We sell motion units from a catalogue to builders of cleanroom handling machines and to laboratories.
We need an enclosed single-axis linear slide, sold without a motor, that carries small loads without dirtying the room.

1. Travel of 300 mm with a 12 kg payload, mounted level.
2. At least 450 mm/s, and a steady push of 150 N, from the customer's 100 W servo: 3,000 rpm, 0.32 N m, 0.95 N m peak.
3. That servo has a 40 mm square flange, a 30 mm pilot, four M4 screws on a 46 mm circle, and a shaft 8 mm in diameter and 25 mm long.
4. If the machine jams, the load face must hold 1,760 N along the travel.
5. Use in rooms of ISO 14644-1 class 5. Customers can extract up to 35 litres a minute through 6 mm tubes, which may come from either long side.
6. People lean on it: 200 N at mid-length on top must not stop the moving parts.
7. A runaway into either end at full speed with full payload must leave no damage.
8. At most 560 mm long without motor, 110 mm wide with tube connectors, 100 mm high, and 6 kg.
9. Loads bolt on with M5 on 35 x 60 mm, with 3 mm dowels on 35 x 44 mm. Bases have four rows of M5 at 100 mm pitch, either 30 mm apart for bolts from above or 50 mm apart for bolts from below.
10. The customer's slotted sensors stand beside the slide, open upward: slot 5 mm wide, centred 53 mm from the centreline, beam 80 mm and top 85 mm above the base. The slide must trip them.
11. Regreasing in place, with the load on.
12. 300 a year. This is a premium product: cleanliness and smooth running come before cost.

## Design

## What the servo decides

The customer's motor fixes the drive. At 3,000 rpm, 450 mm/s needs at least 9 mm of travel a turn. At 0.32 N m and 90 % efficiency, 150 N allows at most 12 mm. The other choices follow from the room between the guide's ball rows and from the length limit.

| Choice | Option | At the brief's limits | Verdict |
|---|---|---|---|
| Drive | toothed belt, 16 mm pulley | 0.32 / 0.008 = 40 N | too weak without a reducer |
| | screw, lead 5 | 3,000 x 5 / 60 = 250 mm/s | too slow |
| | screw, lead 20 | 0.32 x 2π x 0.9 / 0.020 = 90 N | too weak |
| | **screw, lead 10** | 500 mm/s, 181 N | chosen |
| Nut | inside the guide block | ball returns leave 21 mm; the nut is 23 mm | does not fit |
| | thread ground into the block | internal thread grinding and matched screws for 300 a year | too much tooling |
| | **bought nut above the block** | screw axis 37 mm above the base | chosen; costs height |
| Seal | bellows folding to a sixth | 60 mm at each end instead of 12: about 600 mm long | over 560 mm |
| | **still strips that dip under the carriage** | about 506 mm long | chosen |

## Rail, block and the stack above them

A steel U-rail, 400 x 60 x 23 mm, is both frame and guide. The block runs in its 40 mm channel on four rows of 4.762 mm balls, which touch at 45 degrees. The lower rows carry load down, the upper rows hold it against lifting. Block and rail stand 0.6 mm apart, so each track is open to a formed grinding wheel. Open tracks do not keep the balls: the block is filled inside the rail and stays there.

The nut bolts to a roller carrier on the block. A saddle on the carrier sends two 8 mm legs up through two 9 mm slots, 35 mm apart. That spacing puts them under the table's screws and leaves an unbroken cover over the screw.

## Keeping dust in

Each polyurethane strip, 12 x 0.5 mm, lies 0.5 mm below its slot's edges and overlaps them by 1.5 mm a side. It never slides on the covers. At the carriage it runs over a roller, under a second and over a third, and so passes below the leg. The outer rollers are 68 mm apart; the 76 mm table roofs the opening between them.

Suction draws room air in at the gaps. The edge gaps are about 690 mm² and the openings under the table about 580 mm², so 35 l/min gives roughly 0.45 m/s if nothing else leaks. Three ports spread the suction along the box. Both side covers have the openings, and blank plates shut the unused side.

A strip's tail is pulled 4.5 mm over 428 mm before clamping. This 1 % of stretch, an estimated 7 N, holds the strip up without a spring; how much of it is left after creep has to be tested.

## 1,760 N, followed to the rail

- Screw: the bought set is rated 5.9 kN static. Its root is 8.2 mm, and the longest compressed length is about 380 mm. With pinned ends it buckles at π² x 206,000 x 222 / 380² = 3.1 kN.
- Whirling: with pinned ends 407 mm apart, the first critical speed is about 6,000 rpm, twice the working speed.
- Bearings: an angular contact pair, 8 x 22 x 7 mm, takes thrust at the motor end. The near bearing floats. Toward the motor, the housing's shoulder carries the load. The other way, the retainer's four M3 screws do: at 1 N m each clamps about 1 / (0.2 x 0.003) = 1.7 kN, against 440 N.
- Housing: thrust acts 36.5 mm above its lower edge. The upper two of its four M4 bolts see 64,200 x 15.5 / 541 = 1.8 kN each, against a proof load of 5.1 kN in class 8.8.
- Guide: the load face is 51 mm above the screw, so the block sees 1,760 x 0.051 = 90 N m in pitch.

A disc coupling rated 1 N m covers the servo's 0.95 N m peak. The full thrust would turn the screw back with 1,760 x 0.010 x 0.9 / 2π = 2.5 N m, more than either can hold.

## A hand on the cover

The centre cover spans 400 mm between housings. As a plain 26 x 4 mm strip with free ends it would sink 28 mm under 200 N. A 6 x 8 mm rib below raises the section to 1,560 mm⁴: 200 x 400³ / (48 x 69,000 x 1,560) = 2.48 mm. The carrier and saddle pass 2.5 mm below, and the screwed ends reduce the sag. The strips lie only 0.5 mm below the cover's edges, so a hand above the carriage presses them onto the upper rollers. These can still roll, with more drag.

## Hitting the ends

The carrier meets two urethane buffers 5 mm past either end of the stroke. The hit is estimated at 2.3 to 3.4 kN, still to be tested. It pries the end block about its lower edge, so its two M5 bolts stand 8 mm above that edge. At 3.4 kN each sees 3.4 x 36.5 / 8 / 2 = 7.8 kN, or 550 MPa. This is the hardest-worked joint: class 8.8 has a proof stress of 580 MPa, only 5 % more, and the parts list names no class. It must call for 12.9 (970 MPa), and the pressure of the heads on the aluminium has to be worked out.

## Materials and processes at 300 a year

| Pieces | Material | Process and what it asks |
|---|---|---|
| Rail | steel C45 | milled, tracks induction hardened and ground |
| Nut block | 16MnCr5 | drilled, milled, case hardened, ground |
| Housings, motor plate, carrier, saddle, table | aluminium 6061-T6 | milled, anodised |
| Bearing retainer | steel C45 | milled; spigot and bore in one set-up |
| Collar; lock nut | 11SMnPb30 | turned; turned from hexagon bar, thread and face in one set-up |
| Side covers | aluminium 6063-T6 | extruded, one section for both sides |
| Centre cover | aluminium 6061-T6 | extruded with its rib, which is milled off over the housings |
| Lid, end plate | aluminium 5052-H32 | laser cut |
| Flag, strip clamps, wiper plates | stainless 304 | laser cut; the flag is bent |
| Return caps | acetal | moulded, since the curved ball ways are costly to cut |
| Rollers; pins | acetal; stainless 303 | turned |
| Wipers; strips | NBR; polyurethane | cut from sheet |
| Port and blank plates | aluminium 6061-T6 | sawn from one flat bar |

Bought: ball screw with nut (class C5), balls, bearings, coupling, buffers, grease nipple, fittings, nameplate, dowels, screws and other small fasteners. There is no wiring yet: until the screw's brake brings its cable, the only lines are the suction tubes.

## Assembly and service

1. Slide the block into the rail, fill its ball rows and close the near cap.
2. Bolt on the carrier and pass the screw and nut through it.
3. Fit the motor housing with its bearings, then collar and lock nut; fit the near bearing and end block.
4. Only now bolt the nut, through four 8 mm holes in the end block. It floats 0.2 mm a side, so the screw centres it.
5. Fit the upper rollers, strips, lower rollers and saddle; clamp the strips.
6. Fit coupling, motor plate, covers, side plates and table.

For greasing, the carriage is run up to the end block, the end plate comes off, and a coupler reaches the nipple through a 16 mm hole. The lid opens onto the coupling and the strips' tails.

## Check against the brief

The model does not yet have the two changes due before release: the screw's brake, and a strength class for the end block's bolts.

| Need | Verdict |
|---|---|
| 1. 300 mm, 12 kg | stroke met: 400 - 76 - 2 x 7 = 310 mm between the buffers; payload run to be tested |
| 2. Speed, push | speed met: 500 mm/s; push to be tested: 181 N leaves 31 N for drag |
| 3. Servo | met: 30 mm pilot bore, four M4 on 46 mm, 8 mm coupling bore; the shaft fills the coupling's 9 mm hub |
| 4. 1,760 N | missed: the servo gives way at about 660 N; screw and bolts would hold, bearing pair and guide are to be tested. Before release the screw needs a brake of its own, ahead of the coupling, that shuts when the machine jams and holds at least 1,760 x 0.010 / 2π = 2.8 N m; it brings in a cable, and whether it fits the 54 mm and 0.6 kg still free has to be worked out |
| 5. Class 5, tubes | either side met; particle count to be tested |
| 6. 200 N hand | to be tested: carrier and saddle stay clear, by only 0.02 mm if the cover's ends turn freely, but the strips are pressed onto the upper rollers |
| 7. Runaway | to be tested; the end block's bolts are the weak spot and need class 12.9; the torque that the motor's rotor puts on the 1 N m coupling as the screw stops must be worked out first |
| 8. Size, mass | width and height met: 506 x 95 x 88 mm over screw heads and fittings with the tubes on the right, and 54 + 55 = 109 mm wide with them on the left, opposite the sensor flag; the fittings have parallel threads, so that their bodies seat on the plates, since taper threads would hold them 3 mm further out, for 112 mm; length and mass, now about 5.4 kg, estimated, stay open until need 4's brake is chosen |
| 9. Bolt patterns | met; bolts from above need the table and covers off and the strips moved aside |
| 10. Sensors | met: blade 52.5 to 54 mm out, lower edge at 77 mm |
| 11. Greasing | guide and screw are reached with the load on; how the grease divides is to be tested |
| 12. 300 a year, premium | processes suit the volume; not costed |

The screw can be driven backwards, so upright use would need a brake that also shuts when the power fails, on the screw or in the motor.

design.py (build123d, millimetres) builds the pieces and their assembly, and ends with product, the parts list, where each made piece names the folder of its shop programs. Its other words: bodies: what moves as one, the first standing still; joins: how the copies of a body hold; joints: a tree, each at 0 in the pose drawn; stops: copies that meet at the end of a range; couples: gears, screws, belts and cables; order: each copy with the way it comes from, and how far; show: about six seconds of the product at work; bends: pressed aside as the other moves; part_of: the larger machine; carries: the load of its use; yearly: how many are made in a year; spec: the ratings, loads, sizes and flows of such a product; tools: tool points with their payload; unit: two parts of one bought reducer or screw. Part 1 of 2:

FILE: design.py
"""Cleanroom ball screw slide, size 33: lead 10, stroke 300, short table, sold without a motor.

Its three suction fittings and its sensor flag are on the right, and blank plates shut the left side's ports.
The axis runs along y, from the end plate at y = 0 to the motor face; z = 0 is the rail's underside.
"""

import math
from collections import namedtuple

from build123d import *


# ---------------------------------------------------------------- holes
PITCH = {2.5: 0.45, 3: 0.5, 4: 0.7, 5: 0.8, 6: 1}  # ISO metric coarse
CORE = {2.5: 2.05, 3: 2.5, 4: 3.3, 5: 4.2, 6: 5}  # tap drills
CLEAR = {3: 3.4, 4: 4.5, 5: 5.5, 6: 6.4}
SINK_D = 6.8  # takes an ISO 10642 M3 head
DOWEL_D, DOWEL_L, DOWEL_DEPTH, DOWEL_PILOT, DOWEL_PILOT_DEPTH = 3, 10, 5.5, 2.8, 6.2
TIGHT, SLIP = DOWEL_D - 0.02, DOWEL_D + 0.03  # a dowel is pressed into one piece, and slips into the next
LEAD_IN, SEAT_LEAD_IN, EDGE = 0.3, 0.5, 0.3
Taps = namedtuple("Taps", "d depth way at")  # way: out of the face; at: the mouths
Bores = namedtuple("Bores", "d seat_d seat_depth depth way at")  # counterbored for size d
UP, DOWN, RIGHT, LEFT, FAR, NEAR = (0, 0, 1), (0, 0, -1), (1, 0, 0), (-1, 0, 0), (0, 1, 0), (0, -1, 0)
SIDES = (-1, 1)


def pair(x, y, z):
    """A point and its mirror image across the slide's middle."""
    return [(side * x, y, z) for side in SIDES]


def four(x, y, z):
    return pair(x, -y, z) + pair(x, y, z)


# ---------------------------------------------------------------- the box
LENGTH, BODY_W, BODY_H, TABLE_TOP = 500, 66, 68, 88
PLATE_T, CORNER_R = 3, 2.5  # end plate, lid and the motor plate's flange; the box's long edges
SKIRT = 0.5  # only the rail stands on the base
WALL, LIP_T, LIP_R = 3, 1.5, 0.5  # the side cover's section
DECK = BODY_H - LIP_T  # top of both housings
SLOT_X, SLOT_W = 17.5, 9
SAWN_GAP = 0.2  # at the ends of the sawn covers
COVER_L = LENGTH - 2 * (PLATE_T + SAWN_GAP)
PORT_Y, PORT_Z = (-175, 0, 175), 48  # from the middle of the box
PORT_D = 11  # clears the fitting's thread, which stands 0.5 through its plate
PORT_PLATE_L, PORT_PLATE_H, PORT_PLATE_T, PORT_SCREW_Y = 44, 16, 5, 17
PIPE_D, PIPE_PITCH, PIPE_CORE = 9.73, 0.907, 8.8  # parallel 1/8 inch pipe thread, ISO 228-1 G 1/8
COVER_END_SCREW, COVER_RAIL_SCREW = (235, 55), (100, 6)  # y from the middle, z
END_SCREW_X, END_SCREW_Z = 27, (15, 59)
LABEL_W, LABEL_H, LABEL_T, LABEL_Z = 40, 14, 0.2, 25
CENTRE_W, CENTRE_T, CENTRE_R, CENTRE_SCREW_X = 2 * SLOT_X - SLOT_W, 4, 1.5, 5
RIB_W, RIB_H, RIB_END_GAP = 6, 8, 1  # under the centre cover, between the housings: a hand's 200 N sinks it by about 1
RIB_SIDE_GAP, SAG_GAP = 1.25, 2.5  # the carriage passes this far beside and below that cover
STRIP_GAP = 0.5  # the strips never rub the covers: the suction draws room air in here
CLAMP_W, CLAMP_L, CLAMP_T = 8.6, 13, LIP_T + STRIP_GAP
LID_Y = 444  # where the centre cover ends, and the strips pass under the lid
CLAMP_Y = (PLATE_T + CLAMP_L / 2, LID_Y - CLAMP_L / 2)
LID_GAP = 0.4
LID_W, LID_L = 2 * SLOT_X + SLOT_W - 2 * LID_GAP, LENGTH - PLATE_T - LID_Y - LID_GAP
LID_SCREW_Y = (449.5, 487)
LID_SEAT, LID_SEAT_W, LID_SEAT_R = BODY_H - PLATE_T, 49, 3.5

# ---------------------------------------------------------------- rail and guide
RAIL_Y, RAIL_L, RAIL_W, RAIL_H = 20, 400, 60, 23
CHANNEL_W, FLOOR_T, CHANNEL_R = 40, 8, 0.5
BALL_D, TRACK_R, GUIDE_GAP = 4.762, 2.5, 0.6  # the gap between block and rail leaves each track 36 degrees beyond its contact, and open to a formed wheel
GUIDE_Z, ROW_STEP = 15.9, 6.6
BALL_X, ROW_Z = (CHANNEL_W - GUIDE_GAP) / 2, [GUIDE_Z + way * ROW_STEP / 2 for way in SIDES]
TRACK_SHIFT = (TRACK_R - BALL_D / 2) / math.sqrt(2)  # each track's centre, across and in height: graded balls touch at 45 degrees, without play
TURN_R, RETURN_D, TRACK_MOUTH_D = 3.3, 5.2, 5.8
ROW_BALLS, BALL_STEP = 12, 4.85
MOUNT_X, BASE_TAP_X, MOUNT_STEP = 15, 25, 100  # the base's bolt patterns: M5 on 30 x 100 from inside, or on 50 x 100 from below with the box shut
RAIL_TRACKS = [(side * (BALL_X - TRACK_SHIFT), z - way * TRACK_SHIFT) for side in SIDES for z, way in zip(ROW_Z, SIDES)]
RAIL_MOUNTS = Bores(5, 9.5, 5.4, FLOOR_T, UP, [p for k in range(4) for p in pair(MOUNT_X, (k + 0.5) * MOUNT_STEP, FLOOR_T)])
RAIL_BASE_TAPS = Taps(5, 6, DOWN, [(math.copysign(BASE_TAP_X, x), y, 0) for x, y, _ in RAIL_MOUNTS.at])  # their holes end below the hardened tracks
LOW_BOLT, HIGH_BOLT, RAIL_DOWEL = (22, 6), (25, 16), (14, 4)  # x, z in the rail's ends; the motor housing takes the thrust, and has both pairs of bolts
END_BOLT = (24.5, 8.5)  # x, z: the end block's one pair stands high above its lower edge, about which the buffers pry it


def housing_bolts(y):
    return [p for x, z in (LOW_BOLT, HIGH_BOLT) for p in pair(x, y, z)]


RAIL_NEAR_TAPS = Taps(5, 10, NEAR, pair(END_BOLT[0], 0, END_BOLT[1]))
RAIL_FAR_TAPS = Taps(4, 10, FAR, housing_bolts(RAIL_L))
RAIL_SIDE_TAPS = [Taps(3, 6, (side, 0, 0), [(side * RAIL_W / 2, LENGTH / 2 + way * COVER_RAIL_SCREW[0] - RAIL_Y, COVER_RAIL_SCREW[1]) for way in SIDES]) for side in SIDES]


def rail_dowels(y):
    return pair(RAIL_DOWEL[0], y, RAIL_DOWEL[1])


def track_ends(y):
    return [(x, y, z) for x, z in RAIL_TRACKS]


# ---------------------------------------------------------------- ball screw
# Screw and nut are a bought set, hardened and thread-ground, with its balls in and its ends finished. Its nut is bolted above the block, not ground into it
SCREW_D, LEAD, STARTS, AXIS_Z = 10, 10, 2, 37  # right hand
BALL_CIRCLE_R, GROOVE_R = 5.15, 1.05
NUT_D, NUT_BORE, NUT_BODY_L, NUT_CAP_L = 23, 10.2, 13, 6
FLANGE_D, FLANGE_FLATS, FLANGE_T, FLANGE_PCD, FLANGE_ANGLE = 40, 25, 5, 32, 30
FLANGE_BOLT = (FLANGE_PCD / 2 * math.cos(math.radians(FLANGE_ANGLE)), FLANGE_PCD / 2 * math.sin(math.radians(FLANGE_ANGLE)))
NUT_FLOAT = 0.2  # a side: the screw, in both its bearings, centres the nut before the flange is bolted
NEAR_BEARING, FIXED_BEARING, ROLLER_BEARING = (6, 15, 5), (8, 22, 7), (4, 9, 4)  # bore, outside, width
SHAFT_Y, NEAR_BEARING_Y, THREAD_Y, RUN_OUT_Y, FIXED_BEARING_Y = 11.5, 14, (21, 409), 421, 424
CLIP_GROOVE_D, CLIP_GROOVE_W, SHAFT_NECK_D, RELIEF, RELIEF_W, CENTRE_HOLE = 4, 0.8, 8, 0.15, 1.1, 2
CLIP_Y, NEAR_SHOULDER_Y, CENTRE_HOLE_R = NEAR_BEARING_Y - CLIP_GROOVE_W, NEAR_BEARING_Y + NEAR_BEARING[2], CENTRE_HOLE * math.tan(math.radians(30))
COLLAR_Y, COLLAR_D, COLLAR_BORE, COLLAR_L = FIXED_BEARING_Y + 2 * FIXED_BEARING[2], 11.5, 8.1, 8
LOCK_Y, LOCK_AF, LOCK_L, LOCK_PITCH, LOCK_FACE_D, LOCK_CHAMFER = COLLAR_Y + COLLAR_L, 16, 8, 1, 15, 1
PAD_D, PAD_T = 2.3, 1
INPUT_D, INPUT_Y = 6, (455, 467)
COUPLING_Y, COUPLING_D, COUPLING_L, HUB_L, MOTOR_SHAFT_D = 458, 19, 27, 9, 8
HUB_SCREW_X, HUB_SCREW_SEAT = 6.5, 3


def flange_bolts(y, z):
    return [p for way in SIDES for p in pair(FLANGE_BOLT[0], y, z + way * FLANGE_BOLT[1])]


# ---------------------------------------------------------------- nut block, about the middle of its ball rows
BLOCK_L, BLOCK_W, BLOCK_TOP_W = 54, CHANNEL_W - 2 * GUIDE_GAP, 44
CARRIER_Z = 33
BLOCK_TOP, BLOCK_STEP, BLOCK_BOTTOM = CARRIER_Z - GUIDE_Z, RAIL_H + 1 - GUIDE_Z, FLOOR_T + 0.8 - GUIDE_Z
PAD_Y, TROUGH_W, TROUGH_DEPTH = -12, 10, 2  # the block's top starts behind the nut, and has a trough under the screw
ROWS = [z - GUIDE_Z for z in ROW_Z]
BLOCK_TRACKS = [(side * (BALL_X + TRACK_SHIFT), z + way * TRACK_SHIFT) for side in SIDES for z, way in zip(ROWS, SIDES)]
BLOCK_RETURNS = [(side * (BALL_X - 2 * TURN_R), z) for side in SIDES for z in ROWS]
CROWN, CROWN_L, ENTRY, ENTRY_L = 0.02, 5, 0.2, 0.4  # each track opens toward its ends, so that a ball takes up its load gently
BLOCK_BOLT_X, BLOCK_BOLT_Y = 16, (-6.5, 21.5)
GREASE_D, GREASE_OUT_D, GREASE_OUT_Y, GREASE_GROOVE, GREASE_GROOVE_Z = 3, 2, -8, 1.2, 4.1
CAP_T, CAP_INSET, DRAFT, NIPPLE_D = 7.5, 0.1, 0.6, 6
CAP_SCREW_X, PEG_D, PEG_L, PEG_PLAY = 7, 5.4, 1.5, 0.1  # a hollow peg round each screw locates the cap
CAP_BOSS_D, CAP_BOSS_W = 8.4, 5.6  # fills the wiper's hole: it locates the rubber, and keeps the screws from squeezing it
CAP_POCKET_AT, CAP_POCKET_L, CAP_POCKET_W, CAP_POCKET = (5.9, 4.7), 6.2, 2, 4.5
SCOOP_R, WIPER_LIP_R, WIPER_T, WIPER_GAP = 2.15, 2.1, 1, 0.3  # the wipers run 0.3 clear of the rail, and so shed no dust
CAP_TAPS = [Taps(3, 7.5, (0, way, 0), pair(CAP_SCREW_X, way * BLOCK_L / 2, 0)) for way in SIDES]


def block_bolts(z):
    return [p for y in BLOCK_BOLT_Y for p in pair(BLOCK_BOLT_X, y, z)]


def block_dowels(z):
    return pair(BLOCK_BOLT_X, sum(BLOCK_BOLT_Y) / 2, z)


def track_profile():
    """(radius, y) along a track of the block."""
    half = [(TRACK_R, BLOCK_L / 2 - CROWN_L), (TRACK_R + CROWN, BLOCK_L / 2 - ENTRY_L), (TRACK_R + ENTRY, BLOCK_L / 2)]
    return [(r, -y) for r, y in reversed(half)] + half


BLOCK_TAPS = Taps(5, 7.5, UP, block_bolts(BLOCK_TOP))

# ---------------------------------------------------------------- carriage
STROKE, OVERRUN, TABLE_Y = 300, 5, 108
TRAVEL = [RAIL_Y + RAIL_L / 2 + way * (STROKE / 2 + OVERRUN) - TABLE_Y for way in SIDES]
# the carrier, from its seat on the block: a foot, a head that holds the nut, and a spine with the rollers
CARRIAGE_L, FOOT_W, FOOT_T, CARRIER_AXIS, TUNNEL_W = 76, 56, 9, AXIS_Z - CARRIER_Z, SCREW_D + 2
NUT_Y, HEAD_Y, HEAD_BOTTOM, HEAD_TOP, HEAD_R = -BLOCK_L / 2, PAD_Y - 1, -8.5, 16, 3.5
NUT_SEAT_D, NUT_SEAT_L, NUT_ROOM_W, NUT_ROOM_TOP = NUT_D + 2 * NUT_FLOAT, NUT_BODY_L + 1.5, FLANGE_D + 2, CARRIER_AXIS + FLANGE_FLATS / 2 + 1
CARRIER_W, CARRIER_T, CARRIER_H, HORN_Y = 22, 20, DECK - SAG_GAP - CARRIER_Z, 27
RIB_WAY_W, RIB_WAY_Z = RIB_W + 2 * RIB_SIDE_GAP, DECK - RIB_H - SAG_GAP
SADDLE_Z, SADDLE_L, LEG_W = 58, 40, 8
SADDLE_T, KEEL_H = DECK - SAG_GAP - SADDLE_Z, SADDLE_Z - CARRIER_Z - CARRIER_T
STACK_X, STACK_BOLT_Y, STACK_DOWEL_Y = 7.75, (-9, 15), 7
TABLE_W, TABLE_L, TABLE_T, TABLE_R, TABLE_BOLT_Y, TABLE_PIN_Y, TABLE_TAP_Y = 46, 76, 16, 2, 15, 22, 30
TABLE_Z = TABLE_TOP - TABLE_T
LEG_H, LEG_DOWEL_Y = TABLE_Z - SADDLE_Z, 6
FLAG_W, FLAG_T, FLAG_R, FLAG_RISE_X, FLAG_TIP_X, FLAG_DROP = 20, 1.5, 1.5, 34, 54, 11
FLAG_SCREW_Y, NOTCH_L, NOTCH_DEPTH = 5, 21, 4
# A strip is elastic. Its tail is pulled until the slots' other ends meet their screws: 1 % of stretch, about 7 N, which holds it up within 0.2. It is drawn at its cut length
STRIP_W, STRIP_T, STRIP_BED_W, STRIP_DRAW, TAIL_L = 12, 0.5, 12.4, 4.5, 20
STRIP_Y, STRIP_TOP = (PLATE_T + 1, LID_Y + TAIL_L), DECK - STRIP_GAP
TAIL_DROP, RAMP_Y, TAIL_BED_Y, TAIL_BED_R = STRIP_TOP - LID_SEAT, (425, 430), (3, 54), 3.5  # it steps down before the far clamp, and its tail lies under the lid
STRIP_SLOT_Y = (CLAMP_Y[1], LID_SCREW_Y[0])
STRIP_BED = STRIP_GAP + 0.8 * STRIP_T  # the clamps squeeze it by a fifth
ROLLER_D, ROLLER_BORE, ROLLER_Y, LOW_ROLLER_Z = 12, 7, 34, 49.5
ROLLER_END_D, ROLLER_CROWN_L = ROLLER_D - 0.3, 4  # the crown keeps the strip in the middle
HIGH_ROLLER_Z = STRIP_TOP - STRIP_T - ROLLER_D / 2
ROLLERS = [(-ROLLER_Y, HIGH_ROLLER_Z), (0, LOW_ROLLER_Z), (ROLLER_Y, HIGH_ROLLER_Z)]
ROLLER_X = SLOT_X - STRIP_W / 2  # the rollers' inner ends
PIN_HEAD_D, PIN_HEAD_T, PIN_SEAT, PIN_THREAD_L, PIN_SLOT, PIN_FLOAT = 5.5, 2, 2, 5, 1, 0.1
PIN_D, PIN_L, PIN_NECK_D = ROLLER_BEARING[0] - 0.01, STRIP_W + PIN_SEAT + PIN_FLOAT, 2.3
PIN_TAP_DEPTH = PIN_SEAT + PIN_THREAD_L + 1.5
ROLLER_SEAT_D = ROLLER_BEARING[1] - 0.08  # pressed, and shut in between boss and pin head
# the angle by which a strip wraps an upper roller
WRAP = math.degrees(math.atan2(HIGH_ROLLER_Z - LOW_ROLLER_Z, ROLLER_Y) + math.asin((ROLLER_D + STRIP_T) / math.hypot(ROLLER_Y, HIGH_ROLLER_Z - LOW_ROLLER_Z)))
FOOT_BORES = Bores(5, 9.5, 5.2, FOOT_T, UP, block_bolts(FOOT_T))
NUT_TAPS = Taps(4, 8.5, NEAR, flange_bolts(NUT_Y, CARRIER_AXIS))
CARRIER_TAPS = Taps(4, 8.5, UP, [p for y in STACK_BOLT_Y for p in pair(STACK_X, y, CARRIER_T)])
SADDLE_BORES = Bores(4, 8, 4.4, SADDLE_T + KEEL_H, UP, [(x, y, SADDLE_T) for x, y, _ in CARRIER_TAPS.at])
LEG_TAPS = Taps(5, LEG_H, UP, four(SLOT_X, TABLE_BOLT_Y, LEG_H))
TABLE_BORES = Bores(5, 9.5, 5.5, TABLE_T, UP, four(SLOT_X, TABLE_BOLT_Y, TABLE_T))
TABLE_TAPS = Taps(5, 10, UP, four(SLOT_X, TABLE_TAP_Y, TABLE_T))  # for the load: M5 on 35 x 60
TABLE_PINS = four(SLOT_X, TABLE_PIN_Y, TABLE_T)  # reamed for the load's 3 mm dowels
FLAG_TAPS = Taps(3, 6, DOWN, [(SLOT_X, way * FLAG_SCREW_Y, 0) for way in SIDES])


def stack_dowels(z):
    return pair(STACK_X, STACK_DOWEL_Y, z)


def leg_dowels(z):
    return [(-SLOT_X, way * LEG_DOWEL_Y, z) for way in SIDES]


# ---------------------------------------------------------------- housings, each from its face on the rail
END_BLOCK_L, HOUSING_Y, HOUSING_L = RAIL_Y - PLATE_T, RAIL_Y + RAIL_L, 72
DECK_CHAMFER, BOLT_GRIP, NEAR_BORE_DEPTH = 1, (8, 12), 10
GREASE_GUN_D, ACCESS_D = 16, 8  # pass a grease gun's coupler of 15 to the nipple, and the nut's screws with their driver
BUFFER_X, BUFFER_Z, BUFFER_D, STEM_D, STEM_L, STEM_GRIP = 24, AXIS_Z, 10, 5.5, 5, 0.4
BUFFER_L = TABLE_Y + TRAVEL[0] - CARRIAGE_L / 2 - RAIL_Y
RETAINER_W, RETAINER_H, RETAINER_T, RETAINER_R, RETAINER_BORE, RETAINER_SCREW = 34, 24, 3.5, 3, 18, (12.5, 7.5)
RETAINER_NIP = 0.5  # its flange stands off the housing, so that its screws bear on the bearings
SPIGOT_L, SPIGOT_PLAY = FIXED_BEARING_Y - HOUSING_Y + RETAINER_NIP, 0.05
CHAMBER_D, CHAMBER_Y = 34, 22
WINDOW_W, WINDOW_Y, WINDOW_R = 26, (26, 66), 6.5
AIRWAY_X, AIRWAY_H, AIRWAY_L, AIRWAY_R, VENT_D, VENT_Z = 24, 16, 27, 5.5, 4.5, AXIS_Z - 14.5
MOTOR_PLATE_T, MOTOR_SPIGOT_L = LENGTH - HOUSING_Y - HOUSING_L, 2
PILOT_D, MOTOR_PCD = 30, 46  # flange of a 40 mm servo: pilot 30, four M4 on a 46 circle
MOTOR_PLATE_SCREWS = [(12, 6), (25, 61.5)]  # x, z


def deck_taps(y, bed):
    """For the centre cover and the two strip clamps."""
    return [Taps(4, 9.5, UP, pair(CENTRE_SCREW_X, y, DECK)), Taps(3, 7.5, UP, pair(SLOT_X, y, DECK - bed))]


def side_taps(y):
    return [Taps(3, 6, (side, 0, 0), [(side * RAIL_W / 2, y, COVER_END_SCREW[1])]) for side in SIDES]


END_BLOCK_DECK_TAPS = deck_taps(CLAMP_Y[0] - RAIL_Y, STRIP_BED)
END_BLOCK_SIDE_TAPS = side_taps(LENGTH / 2 - COVER_END_SCREW[0] - RAIL_Y)
END_PLATE_TAPS = Taps(3, 6, NEAR, [p for z in END_SCREW_Z for p in pair(END_SCREW_X, -END_BLOCK_L, z)])
END_BLOCK_BORES = Bores(5, 9, END_BLOCK_L - BOLT_GRIP[0], END_BLOCK_L, NEAR, pair(END_BOLT[0], -END_BLOCK_L, END_BOLT[1]))
HOUSING_DECK_TAPS = deck_taps(CLAMP_Y[1] - HOUSING_Y, STRIP_BED + TAIL_DROP)
HOUSING_SIDE_TAPS = side_taps(LENGTH / 2 + COVER_END_SCREW[0] - HOUSING_Y)
LID_TAPS = Taps(3, 6, UP, [p for y in LID_SCREW_Y for p in pair(SLOT_X, y - HOUSING_Y, LID_SEAT)])
RETAINER_TAPS = Taps(3, 7, NEAR, [p for way in SIDES for p in pair(RETAINER_SCREW[0], 0, AXIS_Z + way * RETAINER_SCREW[1])])
MOTOR_PLATE_TAPS = Taps(4, 9.5, FAR, [p for x, z in MOTOR_PLATE_SCREWS for p in pair(x, HOUSING_L, z)])
HOUSING_BORES = Bores(4, 8, HOUSING_L - BOLT_GRIP[1], HOUSING_L, FAR, housing_bolts(HOUSING_L))
MOTOR_TAPS = Taps(4, MOTOR_PLATE_T, FAR, [(MOTOR_PCD / 2 * math.cos(a), MOTOR_PLATE_T, AXIS_Z + MOTOR_PCD / 2 * math.sin(a)) for a in (math.radians(45 + 90 * k) for k in range(4))])
CENTRE_Y = PLATE_T + SAWN_GAP
CENTRE_L = LID_Y - CENTRE_Y
RIB_Y = (RAIL_Y + RIB_END_GAP - CENTRE_Y, HOUSING_Y - RIB_END_GAP - CENTRE_Y)
CENTRE_BORES = Bores(4, 8.2, 2.4, CENTRE_T, UP, [p for y in CLAMP_Y for p in pair(CENTRE_SCREW_X, y - CENTRE_Y, CENTRE_T)])
# the side cover's, about its middle, its outside at x = 0
COVER_PORTS = [(0, y, PORT_Z) for y in PORT_Y]
COVER_TAPS = Taps(3, WALL, RIGHT, [(0, y + way * PORT_SCREW_Y, PORT_Z) for y in PORT_Y for way in SIDES])
COVER_SINKS = [(0, way * y, z) for y, z in (COVER_END_SCREW, COVER_RAIL_SCREW) for way in SIDES]
LID_SINKS = [p for y in LID_SCREW_Y for p in pair(SLOT_X, y - LID_Y - LID_GAP, PLATE_T)]
RETAINER_SINKS = four(*RETAINER_SCREW, 0)

ON_FLOOR = (Align.CENTER, Align.CENTER, Align.MIN)
FROM_EDGE = (Align.CENTER, Align.MIN)


# ---------------------------------------------------------------- features
def facing(way, points):
    """A place at each point, with its z axis along way."""
    return [Plane(point, z_dir=way).location for point in points]


def across(y):
    """The sketch plane across the slide at y: x to the right, z up; it extrudes toward the end plate."""
    return Plane.XZ.offset(-y)


def turned(profile):
    """The solid of revolution of (radius, z) points."""
    with BuildPart(mode=Mode.PRIVATE) as solid:
        with BuildSketch(Plane.XZ):
            Polygon(*profile, align=None)
        revolve(axis=Axis.Z)
    return solid.part


def drill_point(d):
    return d / 2 / math.tan(math.radians(59))


def holes(way, points, steps, lead_in=0, point=False):
    """Cuts a stepped hole, [(diameter, depth), ...], at each point of the part being built."""
    profile, top = [(0, 0)], 0
    for d, depth in steps:
        profile += [(d / 2 + lead_in, 0), (d / 2, -lead_in)] if lead_in and not top else [(d / 2, -top)]
        profile.append((d / 2, -depth))
        top = depth
    tool = turned(profile + [(0, -top - point * drill_point(steps[-1][0]))])
    add([place * tool for place in facing(way, points)], mode=Mode.SUBTRACT)


def drill_depth(taps):
    return taps.depth + 3 * PITCH[taps.d]


def tap_blind(*groups):
    for taps in groups:
        holes(taps.way, taps.at, [(taps.d, taps.depth), (CORE[taps.d], drill_depth(taps))], point=True)


def tap_through(taps):
    holes(taps.way, taps.at, [(taps.d, taps.depth)])


def counterbore(bores):
    holes(bores.way, bores.at, [(bores.seat_d, bores.seat_depth), (CLEAR[bores.d], bores.depth)])


def countersink(way, points, depth):
    holes(way, points, [(CLEAR[3], depth)], lead_in=(SINK_D - CLEAR[3]) / 2)


def dowel_holes(way, points, fit):
    holes(way, points, [(fit, DOWEL_DEPTH), (DOWEL_PILOT, DOWEL_PILOT_DEPTH)], LEAD_IN, point=True)


def helical_groove():
    """One turn of the ball groove about z, starting on +x; its section stands square to the ball's path."""
    path = Edge.make_helix(LEAD, LEAD, BALL_CIRCLE_R)
    return Solid.sweep(Face(Wire.make_circle(GROOVE_R, Plane(path @ 0, x_dir=LEFT, z_dir=path % 0))), Wire([path]), is_frenet=True)


# ---------------------------------------------------------------- guide and screw
def make_rail():
    with BuildPart() as rail:
        with BuildSketch(across(RAIL_L)) as section:
            Rectangle(RAIL_W, RAIL_H, align=FROM_EDGE)
            with Locations((0, FLOOR_T)):
                Rectangle(CHANNEL_W, RAIL_H, align=FROM_EDGE, mode=Mode.SUBTRACT)
            fillet(section.vertices().group_by(Axis.Y)[1], CHANNEL_R)
            chamfer(section.vertices().group_by(Axis.Y)[-1], EDGE)
            with Locations(*RAIL_TRACKS):
                Circle(TRACK_R, mode=Mode.SUBTRACT)
        extrude(amount=RAIL_L)
        counterbore(RAIL_MOUNTS)
        holes(DOWN, RAIL_MOUNTS.at, [(RAIL_MOUNTS.seat_d, CHANNEL_R)])
        tap_blind(RAIL_BASE_TAPS, RAIL_NEAR_TAPS, RAIL_FAR_TAPS, *RAIL_SIDE_TAPS)
        for way, y in ((NEAR, 0), (FAR, RAIL_L)):
            dowel_holes(way, rail_dowels(y), TIGHT)
            holes(way, track_ends(y), [(TRACK_R, TRACK_R)], lead_in=(TRACK_MOUTH_D - TRACK_R) / 2)
    return rail.part


def make_nut_block():
    track = turned([(0, -BLOCK_L / 2), *track_profile(), (0, BLOCK_L / 2)])
    with BuildPart() as block:
        extrude(across(BLOCK_L / 2) * cap_sketch(0), amount=BLOCK_L)
        with BuildSketch(across(BLOCK_L / 2)):  # the top, on which the carrier sits
            with Locations((0, BLOCK_STEP)):
                Rectangle(BLOCK_TOP_W, BLOCK_TOP - BLOCK_STEP, align=FROM_EDGE)
            with Locations((0, BLOCK_TOP)):
                Rectangle(TROUGH_W, 2 * TROUGH_DEPTH, mode=Mode.SUBTRACT)
        extrude(amount=BLOCK_L / 2 - PAD_Y)
        add([Plane((x, 0, z), x_dir=(-x, 0, 0), z_dir=FAR) * track for x, z in BLOCK_TRACKS], mode=Mode.SUBTRACT)
        holes(FAR, [(x, BLOCK_L / 2, z) for x, z in BLOCK_RETURNS], [(RETURN_D, BLOCK_L)])
        tap_blind(BLOCK_TAPS, *CAP_TAPS)
        for taps in CAP_TAPS:
            holes(taps.way, taps.at, [(PEG_D + PEG_PLAY, PEG_L + LEAD_IN)])
        dowel_holes(UP, block_dowels(BLOCK_TOP), TIGHT)
        # grease runs from the near cap to the far one, and up onto the screw, where the nut's open end takes it in on the way out
        holes(FAR, [(0, BLOCK_L / 2, 0)], [(GREASE_D, BLOCK_L)])
        holes(UP, [(0, GREASE_OUT_Y, BLOCK_TOP)], [(GREASE_OUT_D, BLOCK_TOP)])
    return block.part


def cap_sketch(inset, lip_r=0):
    """The outline that block, cap, wiper and wiper plate share, drawn in by inset, with lips that reach into the rail's tracks."""
    with BuildSketch(mode=Mode.PRIVATE) as outline:
        with Locations((0, BLOCK_BOTTOM + inset)):
            Rectangle(BLOCK_W - 2 * inset, BLOCK_STEP - BLOCK_BOTTOM - 2 * inset, align=FROM_EDGE)
        if lip_r:
            with Locations(*[(side * BALL_X, z) for side in SIDES for z in ROWS]):
                Circle(lip_r)
    return outline.sketch


def cap_boss_sketch():
    with BuildSketch(mode=Mode.PRIVATE) as boss:
        Circle(CAP_BOSS_D / 2)
        SlotCenterToCenter(2 * CAP_SCREW_X, CAP_BOSS_W)
    return boss.sketch


def way_section(plane, reach, d):
    """The section of a ball way that turns about the plane's y axis, reach away from it."""
    with BuildSketch(mode=Mode.PRIVATE) as section:
        Rectangle(reach, d, align=(Align.MIN, Align.CENTER))
        with Locations((reach, 0)):
            Circle(d / 2)
        split(bisect_by=Plane.YZ)
    return plane * section.sketch


def cap_turns():
    """All that is open toward the block: the ball ways, and the grooves that take grease to each of them."""
    with BuildPart(mode=Mode.PRIVATE) as ways:
        for side in SIDES:
            for z in ROWS:
                middle = (side * (BALL_X - TURN_R), z, 0)
                revolve(way_section(Plane(middle, x_dir=RIGHT, z_dir=UP), TURN_R, RETURN_D), Axis(middle, NEAR), 180)
        with BuildSketch():
            Rectangle(GREASE_GROOVE, 2 * GREASE_GROOVE_Z)
            with Locations(*[(0, way * GREASE_GROOVE_Z) for way in SIDES]):
                Rectangle(2 * (BALL_X - 2 * TURN_R), GREASE_GROOVE)
        extrude(amount=GREASE_GROOVE)
    return ways.part


def cap_blank():
    with BuildPart(mode=Mode.PRIVATE) as blank:
        extrude(cap_sketch(CAP_INSET, SCOOP_R), amount=CAP_T, taper=DRAFT)
        extrude(Plane.XY.offset(CAP_T) * cap_boss_sketch(), amount=WIPER_T)
    return blank.part


def cap_cores():
    """What the mould's pins and blades form from the back: the pockets, the screws' holes, and the nipple's hole before it is drilled."""
    with BuildPart(mode=Mode.PRIVATE) as cores:
        with BuildSketch(Plane.XY.offset(CAP_T)):
            with Locations(*four(*CAP_POCKET_AT, 0)):
                SlotOverall(CAP_POCKET_L, CAP_POCKET_W)
        extrude(amount=-CAP_POCKET, taper=DRAFT)
        high = PEG_L + CAP_T + WIPER_T
        for d, points in ((CORE[NIPPLE_D] - 0.4, [(0, 0, -PEG_L)]), (CLEAR[3], pair(CAP_SCREW_X, 0, -PEG_L))):
            with Locations(*points):
                Cone(d / 2, d / 2 + high * math.tan(math.radians(DRAFT)), high, align=ON_FLOOR)
    return cores.part


def cap_pegs():
    with BuildPart(mode=Mode.PRIVATE) as pegs:
        with Locations(*pair(CAP_SCREW_X, 0, -PEG_L)):
            Cylinder(PEG_D / 2, PEG_L, align=ON_FLOOR)
        chamfer(pegs.edges().group_by(Axis.Z)[0], LEAD_IN)
    return pegs.part


def make_return_cap():
    """Lies with its face on z = 0; y is the block's height."""
    with BuildPart() as cap:
        add([cap_blank(), cap_pegs()])
        add(cap_cores(), mode=Mode.SUBTRACT)
        add(cap_turns(), mode=Mode.SUBTRACT)
        holes(UP, [(0, 0, CAP_T + WIPER_T)], [(NIPPLE_D, CAP_T + WIPER_T)])
    return cap.part


def make_wiper():
    with BuildPart() as wiper:
        extrude(cap_sketch(WIPER_GAP - GUIDE_GAP, WIPER_LIP_R) - cap_boss_sketch(), amount=WIPER_T)
    return wiper.part


def make_wiper_plate():
    with BuildPart() as plate:
        extrude(cap_sketch(2 * CAP_INSET), amount=WIPER_T)
        holes(UP, pair(CAP_SCREW_X, 0, WIPER_T), [(CLEAR[3], WIPER_T)])
        holes(UP, [(0, 0, WIPER_T)], [(CLEAR[NIPPLE_D], WIPER_T)])
    return plate.part


def relief(r, z, way):
    """The undercut at a journal's shoulder, as (radius, z) points in the order of rising z."""
    return [(r - RELIEF, z), (r - RELIEF, z + way * RELIEF_W), (r, z + way * RELIEF_W)][::way]


def make_ball_screw():
    """The shaft of the bought set, along z, which is the slide's y."""
    groove = helical_groove()
    step = LEAD / STARTS
    first = TABLE_Y - math.ceil((TABLE_Y - THREAD_Y[0]) / step + STARTS) * step
    turns = [Pos(0, 0, first + k * step) * groove for k in range(int((THREAD_Y[1] - first) / step) + 2)]
    near, fixed, neck, end, c = NEAR_BEARING[0] / 2, FIXED_BEARING[0] / 2, SHAFT_NECK_D / 2, INPUT_D / 2, SEAT_LEAD_IN
    with BuildPart() as shaft:
        with Locations((0, 0, THREAD_Y[0])):
            Cylinder(SCREW_D / 2, THREAD_Y[1] - THREAD_Y[0], rotation=(0, 0, 90), align=ON_FLOOR)
        add(turns, mode=Mode.SUBTRACT)
        # the near journal with its clip's groove
        add(turned([(0, SHAFT_Y + CENTRE_HOLE), (CENTRE_HOLE_R, SHAFT_Y), (near - c, SHAFT_Y), (near, SHAFT_Y + c), (near, CLIP_Y), (CLIP_GROOVE_D / 2, CLIP_Y),
                    (CLIP_GROOVE_D / 2, NEAR_BEARING_Y), (near, NEAR_BEARING_Y), *relief(near, NEAR_SHOULDER_Y, -1), (neck, NEAR_SHOULDER_Y), (neck, THREAD_Y[0]), (0, THREAD_Y[0])]))
        # the grooves' run-out, the fixed journal, the lock nut's thread and the input
        add(turned([(0, THREAD_Y[1]), (neck, THREAD_Y[1]), (neck, RUN_OUT_Y), (SCREW_D / 2, RUN_OUT_Y), (SCREW_D / 2, FIXED_BEARING_Y), *relief(fixed, FIXED_BEARING_Y, 1),
                    (fixed, INPUT_Y[0] - 2 * c), (end, INPUT_Y[0]), (end, INPUT_Y[1] - c), (end - c, INPUT_Y[1]), (CENTRE_HOLE_R, INPUT_Y[1]), (0, INPUT_Y[1] - CENTRE_HOLE)]))
    return shaft.part


def make_ball_nut():
    """The nut of that set, with its balls and end caps inside; its flange bears on z = 0."""
    with BuildPart() as nut:
        with BuildSketch():
            Circle(FLANGE_D / 2)
            Rectangle(FLANGE_D, FLANGE_FLATS, mode=Mode.INTERSECT)
        extrude(amount=FLANGE_T)
        r, c, top = NUT_D / 2, SEAT_LEAD_IN, FLANGE_T + NUT_CAP_L
        add(turned([(0, -NUT_BODY_L), (r - c, -NUT_BODY_L), (r, c - NUT_BODY_L), (r, FLANGE_T), (r - 2 * c, FLANGE_T), (r - 2 * c, top), (0, top)]))
        holes(UP, [(0, 0, top)], [(NUT_BORE, top + NUT_BODY_L)])
        holes(UP, four(*FLANGE_BOLT, FLANGE_T), [(CLEAR[4], FLANGE_T)])
    return nut.part


def make_collar():
    with BuildPart() as collar:
        Cylinder(COLLAR_D / 2, COLLAR_L, align=ON_FLOOR)
        Cylinder(COLLAR_BORE / 2, COLLAR_L, align=ON_FLOOR, mode=Mode.SUBTRACT)
        chamfer(collar.edges().filter_by(GeomType.CIRCLE), EDGE)
    return collar.part


def make_lock_nut():
    """M8 x 1, with an M3 set screw on +y."""
    corner = LOCK_AF / math.sqrt(3)
    with BuildPart() as nut:
        with BuildSketch():
            RegularPolygon(corner, 6)
        extrude(amount=LOCK_L)
        r, c = LOCK_FACE_D / 2, LOCK_CHAMFER
        add(turned([(0, 0), (r, 0), (r + 2 * c, c), (r + 2 * c, LOCK_L - c), (r, LOCK_L), (0, LOCK_L)]), mode=Mode.INTERSECT)
        Cylinder(FIXED_BEARING[0] / 2, LOCK_L, align=ON_FLOOR, mode=Mode.SUBTRACT)
        holes(FAR, [(0, LOCK_AF / 2, LOCK_L / 2)], [(3, LOCK_AF / 2)])
    return nut.part


# ---------------------------------------------------------------- housings
def housing_sketch():
    """The section of both housings: as wide as the rail, its top corners cut for the side covers."""
    with BuildSketch(mode=Mode.PRIVATE) as section:
        with Locations((0, SKIRT)):
            Rectangle(RAIL_W, DECK - SKIRT, align=FROM_EDGE)
        chamfer(section.vertices().group_by(Axis.Y)[-1], DECK_CHAMFER)
        with Locations(*[(side * SLOT_X, DECK) for side in SIDES]):
            Rectangle(STRIP_BED_W, 2 * STRIP_BED, mode=Mode.SUBTRACT)
    return section.sketch


def buffer_holes(way):
    holes(way, pair(BUFFER_X, 0, BUFFER_Z), [(STEM_D, STEM_L + 1)], LEAD_IN, point=True)


def make_end_block():
    with BuildPart() as block:
        extrude(across(0) * housing_sketch(), amount=END_BLOCK_L)
        holes(FAR, [(0, 0, AXIS_Z)], [(NEAR_BEARING[1], NEAR_BORE_DEPTH)], SEAT_LEAD_IN)
        holes(FAR, [(0, 0, GUIDE_Z)], [(GREASE_GUN_D, END_BLOCK_L)])
        holes(FAR, flange_bolts(0, AXIS_Z), [(ACCESS_D, END_BLOCK_L)])
        buffer_holes(FAR)
        dowel_holes(FAR, rail_dowels(0), SLIP)
        counterbore(END_BLOCK_BORES)
        tap_blind(END_PLATE_TAPS, *END_BLOCK_DECK_TAPS, *END_BLOCK_SIDE_TAPS)
    return block.part


def make_motor_housing():
    with BuildPart() as housing:
        extrude(across(HOUSING_L) * housing_sketch(), amount=HOUSING_L)
        with BuildSketch(Plane.XY.offset(LID_SEAT)):  # the lid's seat
            with Locations((0, LID_Y - HOUSING_Y)):
                Rectangle(LID_SEAT_W, HOUSING_L, align=FROM_EDGE)
            fillet(vertices().group_by(Axis.Y)[0], LID_SEAT_R)
        extrude(amount=PLATE_T, mode=Mode.SUBTRACT)
        with BuildSketch(Plane.XY.offset(DECK)):  # the beds for the far clamps and the strips' tails
            with Locations(*pair(SLOT_X, TAIL_BED_Y[0], 0)):
                RectangleRounded(STRIP_BED_W, TAIL_BED_Y[1] - TAIL_BED_Y[0], TAIL_BED_R, align=FROM_EDGE)
        extrude(amount=-STRIP_BED - TAIL_DROP, mode=Mode.SUBTRACT)
        holes(NEAR, [(0, 0, AXIS_Z)], [(FIXED_BEARING[1], COLLAR_Y - HOUSING_Y), (RETAINER_BORE, CHAMBER_Y)], SEAT_LEAD_IN)
        holes(FAR, [(0, HOUSING_L, AXIS_Z)], [(CHAMBER_D, HOUSING_L - CHAMBER_Y)], SEAT_LEAD_IN)
        with BuildSketch(Plane.XY.offset(AXIS_Z)):  # the window over lock nut and coupling
            with Locations((0, WINDOW_Y[0])):
                RectangleRounded(WINDOW_W, WINDOW_Y[1] - WINDOW_Y[0], WINDOW_R, align=FROM_EDGE)
        extrude(amount=DECK, mode=Mode.SUBTRACT)
        with BuildSketch(across(AIRWAY_L)):  # air reaches the far ports past the housing, and the coupling's room by the vent
            with Locations(*[(side * (AIRWAY_X + AIRWAY_H / 2), PORT_Z) for side in SIDES]):
                RectangleRounded(AIRWAY_H, AIRWAY_H, AIRWAY_R)
        extrude(amount=AIRWAY_L, mode=Mode.SUBTRACT)
        holes(NEAR, [(0, 0, VENT_Z)], [(VENT_D, CHAMBER_Y)])
        buffer_holes(NEAR)
        dowel_holes(NEAR, rail_dowels(0), SLIP)
        counterbore(HOUSING_BORES)
        tap_blind(RETAINER_TAPS, MOTOR_PLATE_TAPS, LID_TAPS, *HOUSING_DECK_TAPS, *HOUSING_SIDE_TAPS)
    return housing.part


def make_retainer():
    """Its spigot, on +z, squeezes the bearings' outer rings against the housing's shoulder."""
    with BuildPart() as retainer:
        with BuildSketch():
            RectangleRounded(RETAINER_W, RETAINER_H, RETAINER_R)
        extrude(amount=RETAINER_T)
        with Locations((0, 0, RETAINER_T)):
            Cylinder((FIXED_BEARING[1] - SPIGOT_PLAY) / 2, SPIGOT_L, align=ON_FLOOR)
        chamfer(retainer.edges().group_by(Axis.Z)[-1], LEAD_IN)
        holes(DOWN, [(0, 0, 0)], [(RETAINER_BORE, RETAINER_T + SPIGOT_L)])
        countersink(DOWN, RETAINER_SINKS, RETAINER_T)
    return retainer.part


def end_sketch():
    """The outline of the box."""
    with BuildSketch(mode=Mode.PRIVATE) as outline:
        with Locations((0, SKIRT)):
            Rectangle(BODY_W, BODY_H - SKIRT, align=FROM_EDGE)
        fillet(outline.vertices().group_by(Axis.Y)[-1], CORNER_R)
    return outline.sketch


def make_motor_plate():
    with BuildPart() as plate:
        extrude(across(MOTOR_PLATE_T) * end_sketch(), amount=PLATE_T)
        with BuildSketch(across(MOTOR_PLATE_T - PLATE_T)):  # stands between the side covers
            with Locations((0, SKIRT)):
                Rectangle(RAIL_W - 2 * LID_GAP, LID_SEAT - SKIRT, align=FROM_EDGE)
        extrude(amount=MOTOR_PLATE_T - PLATE_T)
        with BuildSketch(across(0)):
            with Locations((0, AXIS_Z)):
                Circle((CHAMBER_D - SPIGOT_PLAY) / 2)
        extrude(amount=MOTOR_SPIGOT_L)
        chamfer(plate.edges().group_by(Axis.Y)[0], LEAD_IN)
        holes(FAR, [(0, MOTOR_PLATE_T, AXIS_Z)], [(PILOT_D, MOTOR_PLATE_T + MOTOR_SPIGOT_L)], SEAT_LEAD_IN)
        holes(FAR, [(x, MOTOR_PLATE_T, z) for x, _, z in MOTOR_PLATE_TAPS.at], [(CLEAR[4], MOTOR_PLATE_T)])
        tap_through(MOTOR_TAPS)
    return plate.part


# ---------------------------------------------------------------- carriage
def roller_mouths(side):
    return [(side * ROLLER_X, y, z - CARRIER_Z) for y, z in ROLLERS]


def make_roller_carrier():
    """Bridges the screw. Its head takes the nut's thrust; its ends meet the buffers."""
    end = CARRIAGE_L / 2
    with BuildPart() as carrier:
        Box(FOOT_W, CARRIAGE_L, FOOT_T, align=ON_FLOOR)
        with Locations((0, (HEAD_Y - end) / 2, HEAD_BOTTOM)):
            Box(FOOT_W, HEAD_Y + end, HEAD_TOP - HEAD_BOTTOM, align=ON_FLOOR)
        Box(CARRIER_W, CARRIAGE_L, CARRIER_H, align=ON_FLOOR)
        fillet([edge for edge in carrier.edges().filter_by(Axis.Z).filter_by_position(Axis.Y, HEAD_Y, HEAD_Y) if abs(edge.center().X) < FOOT_W / 4], HEAD_R)
        with Locations((0, 0, CARRIER_T)):  # the saddle's seat, between the horns
            Box(CARRIER_W, 2 * HORN_Y, CARRIER_H, align=ON_FLOOR, mode=Mode.SUBTRACT)
        with Locations((0, 0, RIB_WAY_Z - CARRIER_Z)):
            Box(RIB_WAY_W, CARRIAGE_L, CARRIER_H, align=ON_FLOOR, mode=Mode.SUBTRACT)
        with Locations((0, (NUT_Y - end) / 2, HEAD_BOTTOM)):  # room for the nut's flange
            Box(NUT_ROOM_W, NUT_Y + end, NUT_ROOM_TOP - HEAD_BOTTOM, align=ON_FLOOR, mode=Mode.SUBTRACT)
        with BuildSketch(across(end)):  # the screw's tunnel
            with Locations((0, CARRIER_AXIS - CARRIER_H / 2)):
                SlotCenterToCenter(CARRIER_H, TUNNEL_W, rotation=90)
        extrude(amount=CARRIAGE_L, mode=Mode.SUBTRACT)
        holes(NEAR, [(0, NUT_Y, CARRIER_AXIS)], [(NUT_SEAT_D, NUT_SEAT_L)], SEAT_LEAD_IN)
        for side in SIDES:
            with BuildSketch(Plane.YZ.offset(side * ROLLER_X)):  # bosses that touch only the bearings' inner rings
                with Locations(*[(y, z) for _, y, z in roller_mouths(side)]):
                    Circle(PIN_HEAD_D / 2)
            extrude(amount=side * (CARRIER_W / 2 - ROLLER_X))
            holes((side, 0, 0), roller_mouths(side), [(ROLLER_BEARING[0], PIN_SEAT), (3, PIN_TAP_DEPTH), (CORE[3], ROLLER_X)])
        counterbore(FOOT_BORES)
        tap_blind(NUT_TAPS, CARRIER_TAPS)
        dowel_holes(UP, stack_dowels(CARRIER_T), TIGHT)
        dowel_holes(DOWN, block_dowels(0), SLIP)
    return carrier.part


def make_saddle():
    """Passes under the centre cover and over the strips; its legs rise through the slots."""
    with BuildPart() as saddle:
        with BuildSketch():
            RectangleRounded(2 * SLOT_X + LEG_W, SADDLE_L, TABLE_R)
        extrude(amount=LEG_H)
        with Locations((0, 0, SADDLE_T)):
            Box(2 * SLOT_X - LEG_W, SADDLE_L, LEG_H, align=ON_FLOOR, mode=Mode.SUBTRACT)
        with Locations((0, 0, -KEEL_H)):  # the keel, between the low rollers
            Box(CARRIER_W, SADDLE_L, KEEL_H, align=ON_FLOOR)
        with Locations((0, 0, RIB_WAY_Z - SADDLE_Z)):
            Box(RIB_WAY_W, SADDLE_L, LEG_H, align=ON_FLOOR, mode=Mode.SUBTRACT)
        with Locations((SLOT_X, 0, LEG_H - NOTCH_DEPTH)):  # room for the flag's foot
            Box(LEG_W, NOTCH_L, NOTCH_DEPTH, align=ON_FLOOR, mode=Mode.SUBTRACT)
        counterbore(SADDLE_BORES)
        tap_through(LEG_TAPS)
        dowel_holes(DOWN, stack_dowels(-KEEL_H), SLIP)
        dowel_holes(UP, leg_dowels(LEG_H), TIGHT)
    return saddle.part


def make_table():
    with BuildPart() as table:
        with BuildSketch():
            RectangleRounded(TABLE_W, TABLE_L, TABLE_R)
        extrude(amount=TABLE_T)
        chamfer(table.edges().group_by(Axis.Z)[-1] + table.edges().group_by(Axis.Z)[0], EDGE)
        counterbore(TABLE_BORES)
        tap_blind(TABLE_TAPS, FLAG_TAPS)
        dowel_holes(UP, TABLE_PINS, SLIP)
        dowel_holes(DOWN, leg_dowels(0), SLIP)
    return table.part


def flag_line():
    """(x, z) corners of the flag's middle, from its foot under the table to its tip."""
    half = FLAG_T / 2
    return [(SLOT_X - LEG_W / 2, -half), (FLAG_RISE_X + half, -half), (FLAG_RISE_X + half, TABLE_T - half), (FLAG_TIP_X - half, TABLE_T - half), (FLAG_TIP_X - half, TABLE_T - FLAG_DROP)]


def make_flag():
    with BuildPart() as flag:
        with BuildLine(Plane.XZ):
            FilletPolyline(*flag_line(), radius=FLAG_R + FLAG_T / 2)
        with BuildSketch(Plane.YZ.offset(flag_line()[0][0])):
            Rectangle(FLAG_W, FLAG_T, align=(Align.CENTER, Align.MAX))
        sweep()
        holes(UP, FLAG_TAPS.at, [(CLEAR[3], FLAG_T)])
    return flag.part


def make_roller():
    with BuildPart() as roller:
        half = [(0, 0), (ROLLER_END_D / 2 - EDGE, 0), (ROLLER_END_D / 2, EDGE), (ROLLER_D / 2, ROLLER_CROWN_L)]
        add(turned(half + [(r, STRIP_W - z) for r, z in reversed(half)]))
        for way, z in ((DOWN, 0), (UP, STRIP_W)):
            holes(way, [(0, 0, z)], [(ROLLER_SEAT_D, ROLLER_BEARING[2]), (ROLLER_BORE, STRIP_W / 2)], LEAD_IN)
    return roller.part


def pin_profile():
    """(radius, z) of a roller pin from its tip; its shoulder is at z = 0."""
    c = LEAD_IN
    return [(0, -PIN_THREAD_L), (1.5 - c, -PIN_THREAD_L), (1.5, c - PIN_THREAD_L), (1.5, -RELIEF_W), (PIN_NECK_D / 2, -RELIEF_W), (PIN_NECK_D / 2, 0), (PIN_D / 2 - c, 0), (PIN_D / 2, c),
            *relief(PIN_D / 2, PIN_L, -1), (PIN_HEAD_D / 2, PIN_L), (PIN_HEAD_D / 2, PIN_L + PIN_HEAD_T - c), (PIN_HEAD_D / 2 - c, PIN_L + PIN_HEAD_T), (0, PIN_L + PIN_HEAD_T)]


def make_roller_pin():
    with BuildPart() as pin:
        add(turned(pin_profile()))
        with Locations((0, 0, PIN_L + PIN_HEAD_T)):
            Box(2 * PIN_HEAD_D, PIN_SLOT, 2 * PIN_SLOT, mode=Mode.SUBTRACT)
    return pin.part


def strip_line():
    """(y, z) corners of a strip's middle: over, under and over its rollers, and down to its tail."""
    r, top, wrap = (ROLLER_D + STRIP_T) / 2, -STRIP_T / 2, math.radians(WRAP)
    reach = ROLLER_Y - r * math.tan(wrap / 2)
    return [(STRIP_Y[0], top), (TABLE_Y - reach, top), (TABLE_Y, top - reach * math.tan(wrap)), (TABLE_Y + reach, top),
            (RAMP_Y[0], top), (RAMP_Y[1], top - TAIL_DROP), (STRIP_Y[1], top - TAIL_DROP)]


def make_strip():
    with BuildPart() as strip:
        with BuildLine(Plane.YZ):
            FilletPolyline(*strip_line(), radius=(ROLLER_D + STRIP_T) / 2)
        with BuildSketch(across(STRIP_Y[0])):
            Rectangle(STRIP_W, STRIP_T, align=(Align.CENTER, Align.MAX))
        sweep()
        holes(UP, [(0, CLAMP_Y[0], 0)], [(CLEAR[3], STRIP_T)])
        with BuildSketch(Plane.XY.offset(-TAIL_DROP)):
            with Locations(*[(0, y - STRIP_DRAW / 2) for y in STRIP_SLOT_Y]):
                SlotCenterToCenter(STRIP_DRAW, CLEAR[3], rotation=90)
        extrude(amount=-STRIP_T, mode=Mode.SUBTRACT)
    return strip.part


# ---------------------------------------------------------------- covers
def side_cover_sketch():
    with BuildSketch(mode=Mode.PRIVATE) as section:
        lip = SLOT_X + SLOT_W / 2 - BODY_W / 2
        Polygon((0, SKIRT), (0, BODY_H), (lip, BODY_H), (lip, DECK), (-WALL, DECK), (-WALL, SKIRT), align=None)
        fillet(section.vertices().sort_by_distance((0, BODY_H))[0], CORNER_R)
        fillet(section.vertices().sort_by_distance((-WALL, DECK))[0], LIP_R)
        fillet(section.vertices().group_by(Axis.X)[0], LIP_R)
    return section.sketch


def make_side_cover():
    """Alike for both sides: its holes are symmetric about its middle."""
    with BuildPart() as cover:
        extrude(across(0) * side_cover_sketch(), amount=COVER_L / 2, both=True)
        holes(RIGHT, COVER_PORTS, [(PORT_D, WALL)])
        tap_through(COVER_TAPS)
        countersink(RIGHT, COVER_SINKS, WALL)
    return cover.part


def centre_cover_sketch():
    with BuildSketch(mode=Mode.PRIVATE) as section:
        Rectangle(CENTRE_W, CENTRE_T, align=FROM_EDGE)
        fillet(section.vertices().group_by(Axis.Y)[0], LIP_R)
        fillet(section.vertices().group_by(Axis.Y)[-1], CENTRE_R)
        Rectangle(RIB_W, RIB_H, align=(Align.CENTER, Align.MAX))
        fillet(section.vertices().filter_by_position(Axis.X, -RIB_W, RIB_W), LIP_R)
    return section.sketch

def make_centre_cover():
    with BuildPart() as cover:
        extrude(across(CENTRE_L) * centre_cover_sketch(), amount=CENTRE_L)
        with Locations((0, RIB_Y[0] - CENTRE_L / 2, -RIB_H), (0, RIB_Y[1] + CENTRE_L / 2, -RIB_H)):  # the rib is cut away over the housings
            Box(CENTRE_W, CENTRE_L, RIB_H, align=ON_FLOOR, mode=Mode.SUBTRACT)
        counterbore(CENTRE_BORES)
    return cover.part


def make_lid():
    with BuildPart() as lid:
        with BuildSketch():
            RectangleRounded(LID_W, LID_L, LIP_R, align=FROM_EDGE)
        extrude(amount=PLATE_T)
        countersink(UP, LID_SINKS, PLATE_T)
    return lid.part


def make_end_plate():
    with BuildPart() as plate:
        extrude(end_sketch(), amount=PLATE_T)
        holes(UP, [(x, z, PLATE_T) for x, _, z in END_PLATE_TAPS.at], [(CLEAR[3], PLATE_T)])
    return plate.part


def make_strip_clamp():
    with BuildPart() as clamp:
        with BuildSketch():
            RectangleRounded(CLAMP_W, CLAMP_L, LIP_R)
            Circle(CLEAR[3] / 2, mode=Mode.SUBTRACT)
        extrude(amount=CLAMP_T)
    return clamp.part


def make_blank_plate():
    with BuildPart() as plate:
        Box(PORT_PLATE_L, PORT_PLATE_H, PORT_PLATE_T, align=ON_FLOOR)
        holes(UP, pair(PORT_SCREW_Y, 0, PORT_PLATE_T), [(CLEAR[3], PORT_PLATE_T)])
    return plate.part


def make_port_plate():
    with BuildPart() as plate:
        add(make_blank_plate())
        holes(UP, [(0, 0, PORT_PLATE_T)], [(PIPE_D, PORT_PLATE_T)])
    return plate.part


# ---------------------------------------------------------------- bought parts
FITTING_THREAD, FITTING_AF, FITTING_HEX, FITTING_L, RELEASE_L, TUBE_D = 5.5, 13, 5, 14, 3, 6  # the thread is parallel, so that the body seats on its plate
NIPPLE_THREAD_L = 5.5
HEADS = {2.5: (4.5, 2), 4: (7, 3), 5: (8.5, 4)}  # ISO 4762: head diameter, key
BUTTONS = {3: (5.7, 1.65, 2), 4: (7.6, 2.2, 2.5)}  # ISO 7380: head diameter, height, key


def hex_socket(key, top, depth):
    extrude(Plane.XY.offset(top) * Face(Wire.make_polygon([Vector(key / math.sqrt(3), 0).rotate(Axis.Z, 60 * k) for k in range(6)])), amount=-depth, mode=Mode.SUBTRACT)


def shank(d, length):
    return [(0, -length), (0.38 * d, -length), (d / 2, 0.12 * d - length)]


def make_cap_screw(d, length):
    head, key = HEADS[d]
    with BuildPart() as screw:
        add(turned(shank(d, length) + [(d / 2, 0), (head / 2, 0), (head / 2, 0.9 * d), (head / 2 - 0.1 * d, d), (0, d)]))
        hex_socket(key, d, 0.55 * d)
    return screw.part


def domed(d, length, head, rim, high, flat):
    with BuildPart(mode=Mode.PRIVATE) as screw:
        with BuildSketch(Plane.XZ):
            with BuildLine():
                Polyline((flat, high), (0, high), *shank(d, length), (d / 2, 0), (head / 2, 0), (head / 2, rim))
                RadiusArc((flat, high), (head / 2, rim), 0.55 * head)
            make_face()
        revolve(axis=Axis.Z)
    return screw.part


def make_button_screw(d, length):
    head, high, key = BUTTONS[d]
    with BuildPart() as screw:
        add(domed(d, length, head, 0.15 * high, high, 0.6 * key))
        hex_socket(key, high, 0.6 * high)
    return screw.part


def make_pan_screw(length):
    with BuildPart() as screw:
        add(domed(3, length, 5.6, 1.1, 2.4, 1.6))
        with BuildSketch(Plane.XY.offset(2.4)):
            Rectangle(3, 0.7)
            Rectangle(0.7, 3)
        extrude(amount=-1.4, mode=Mode.SUBTRACT)
    return screw.part


def make_flat_screw(length):
    with BuildPart() as screw:
        add(turned(shank(3, length) + [(1.5, -1.86), (3.36, 0), (0, 0)]))
        hex_socket(2, 0, 1.3)
    return screw.part


def make_set_screw(d):
    with BuildPart() as screw:
        add(turned(shank(d, d) + [(d / 2, 0), (0, 0)]))
        hex_socket(d / 2, 0, 0.4 * d)
    return screw.part


def make_brass_pad():
    with BuildPart() as pad:
        Cylinder(PAD_D / 2, PAD_T, align=ON_FLOOR)
    return pad.part


def make_dowel(length):
    with BuildPart() as dowel:
        Cylinder(DOWEL_D / 2, length, align=ON_FLOOR)
        chamfer(dowel.edges().filter_by(GeomType.CIRCLE), LEAD_IN)
    return dowel.part


def make_ball(d):
    with BuildPart() as ball:
        Sphere(d / 2)
    return ball.part


def make_ring(bearing, outer):
    """A bearing's inner ring, or its outer ring with balls and shields."""
    bore, outside, width = bearing
    split = bore + 0.32 * (outside - bore)
    with BuildPart() as ring:
        with BuildSketch():
            Circle(outside / 2 if outer else split / 2)
            Circle(split / 2 + 0.1 if outer else bore / 2, mode=Mode.SUBTRACT)
        extrude(amount=width)
    return ring.part


def make_clip():
    with BuildPart() as clip:
        with BuildSketch():
            Circle(4.5)
            Circle(CLIP_GROOVE_D / 2, mode=Mode.SUBTRACT)
            Polygon((0, 0), (5, -4), (5, 4), align=None, mode=Mode.SUBTRACT)
        extrude(amount=0.7)
    return clip.part


HUB_Z = (HUB_L / 2, COUPLING_L - HUB_L / 2)
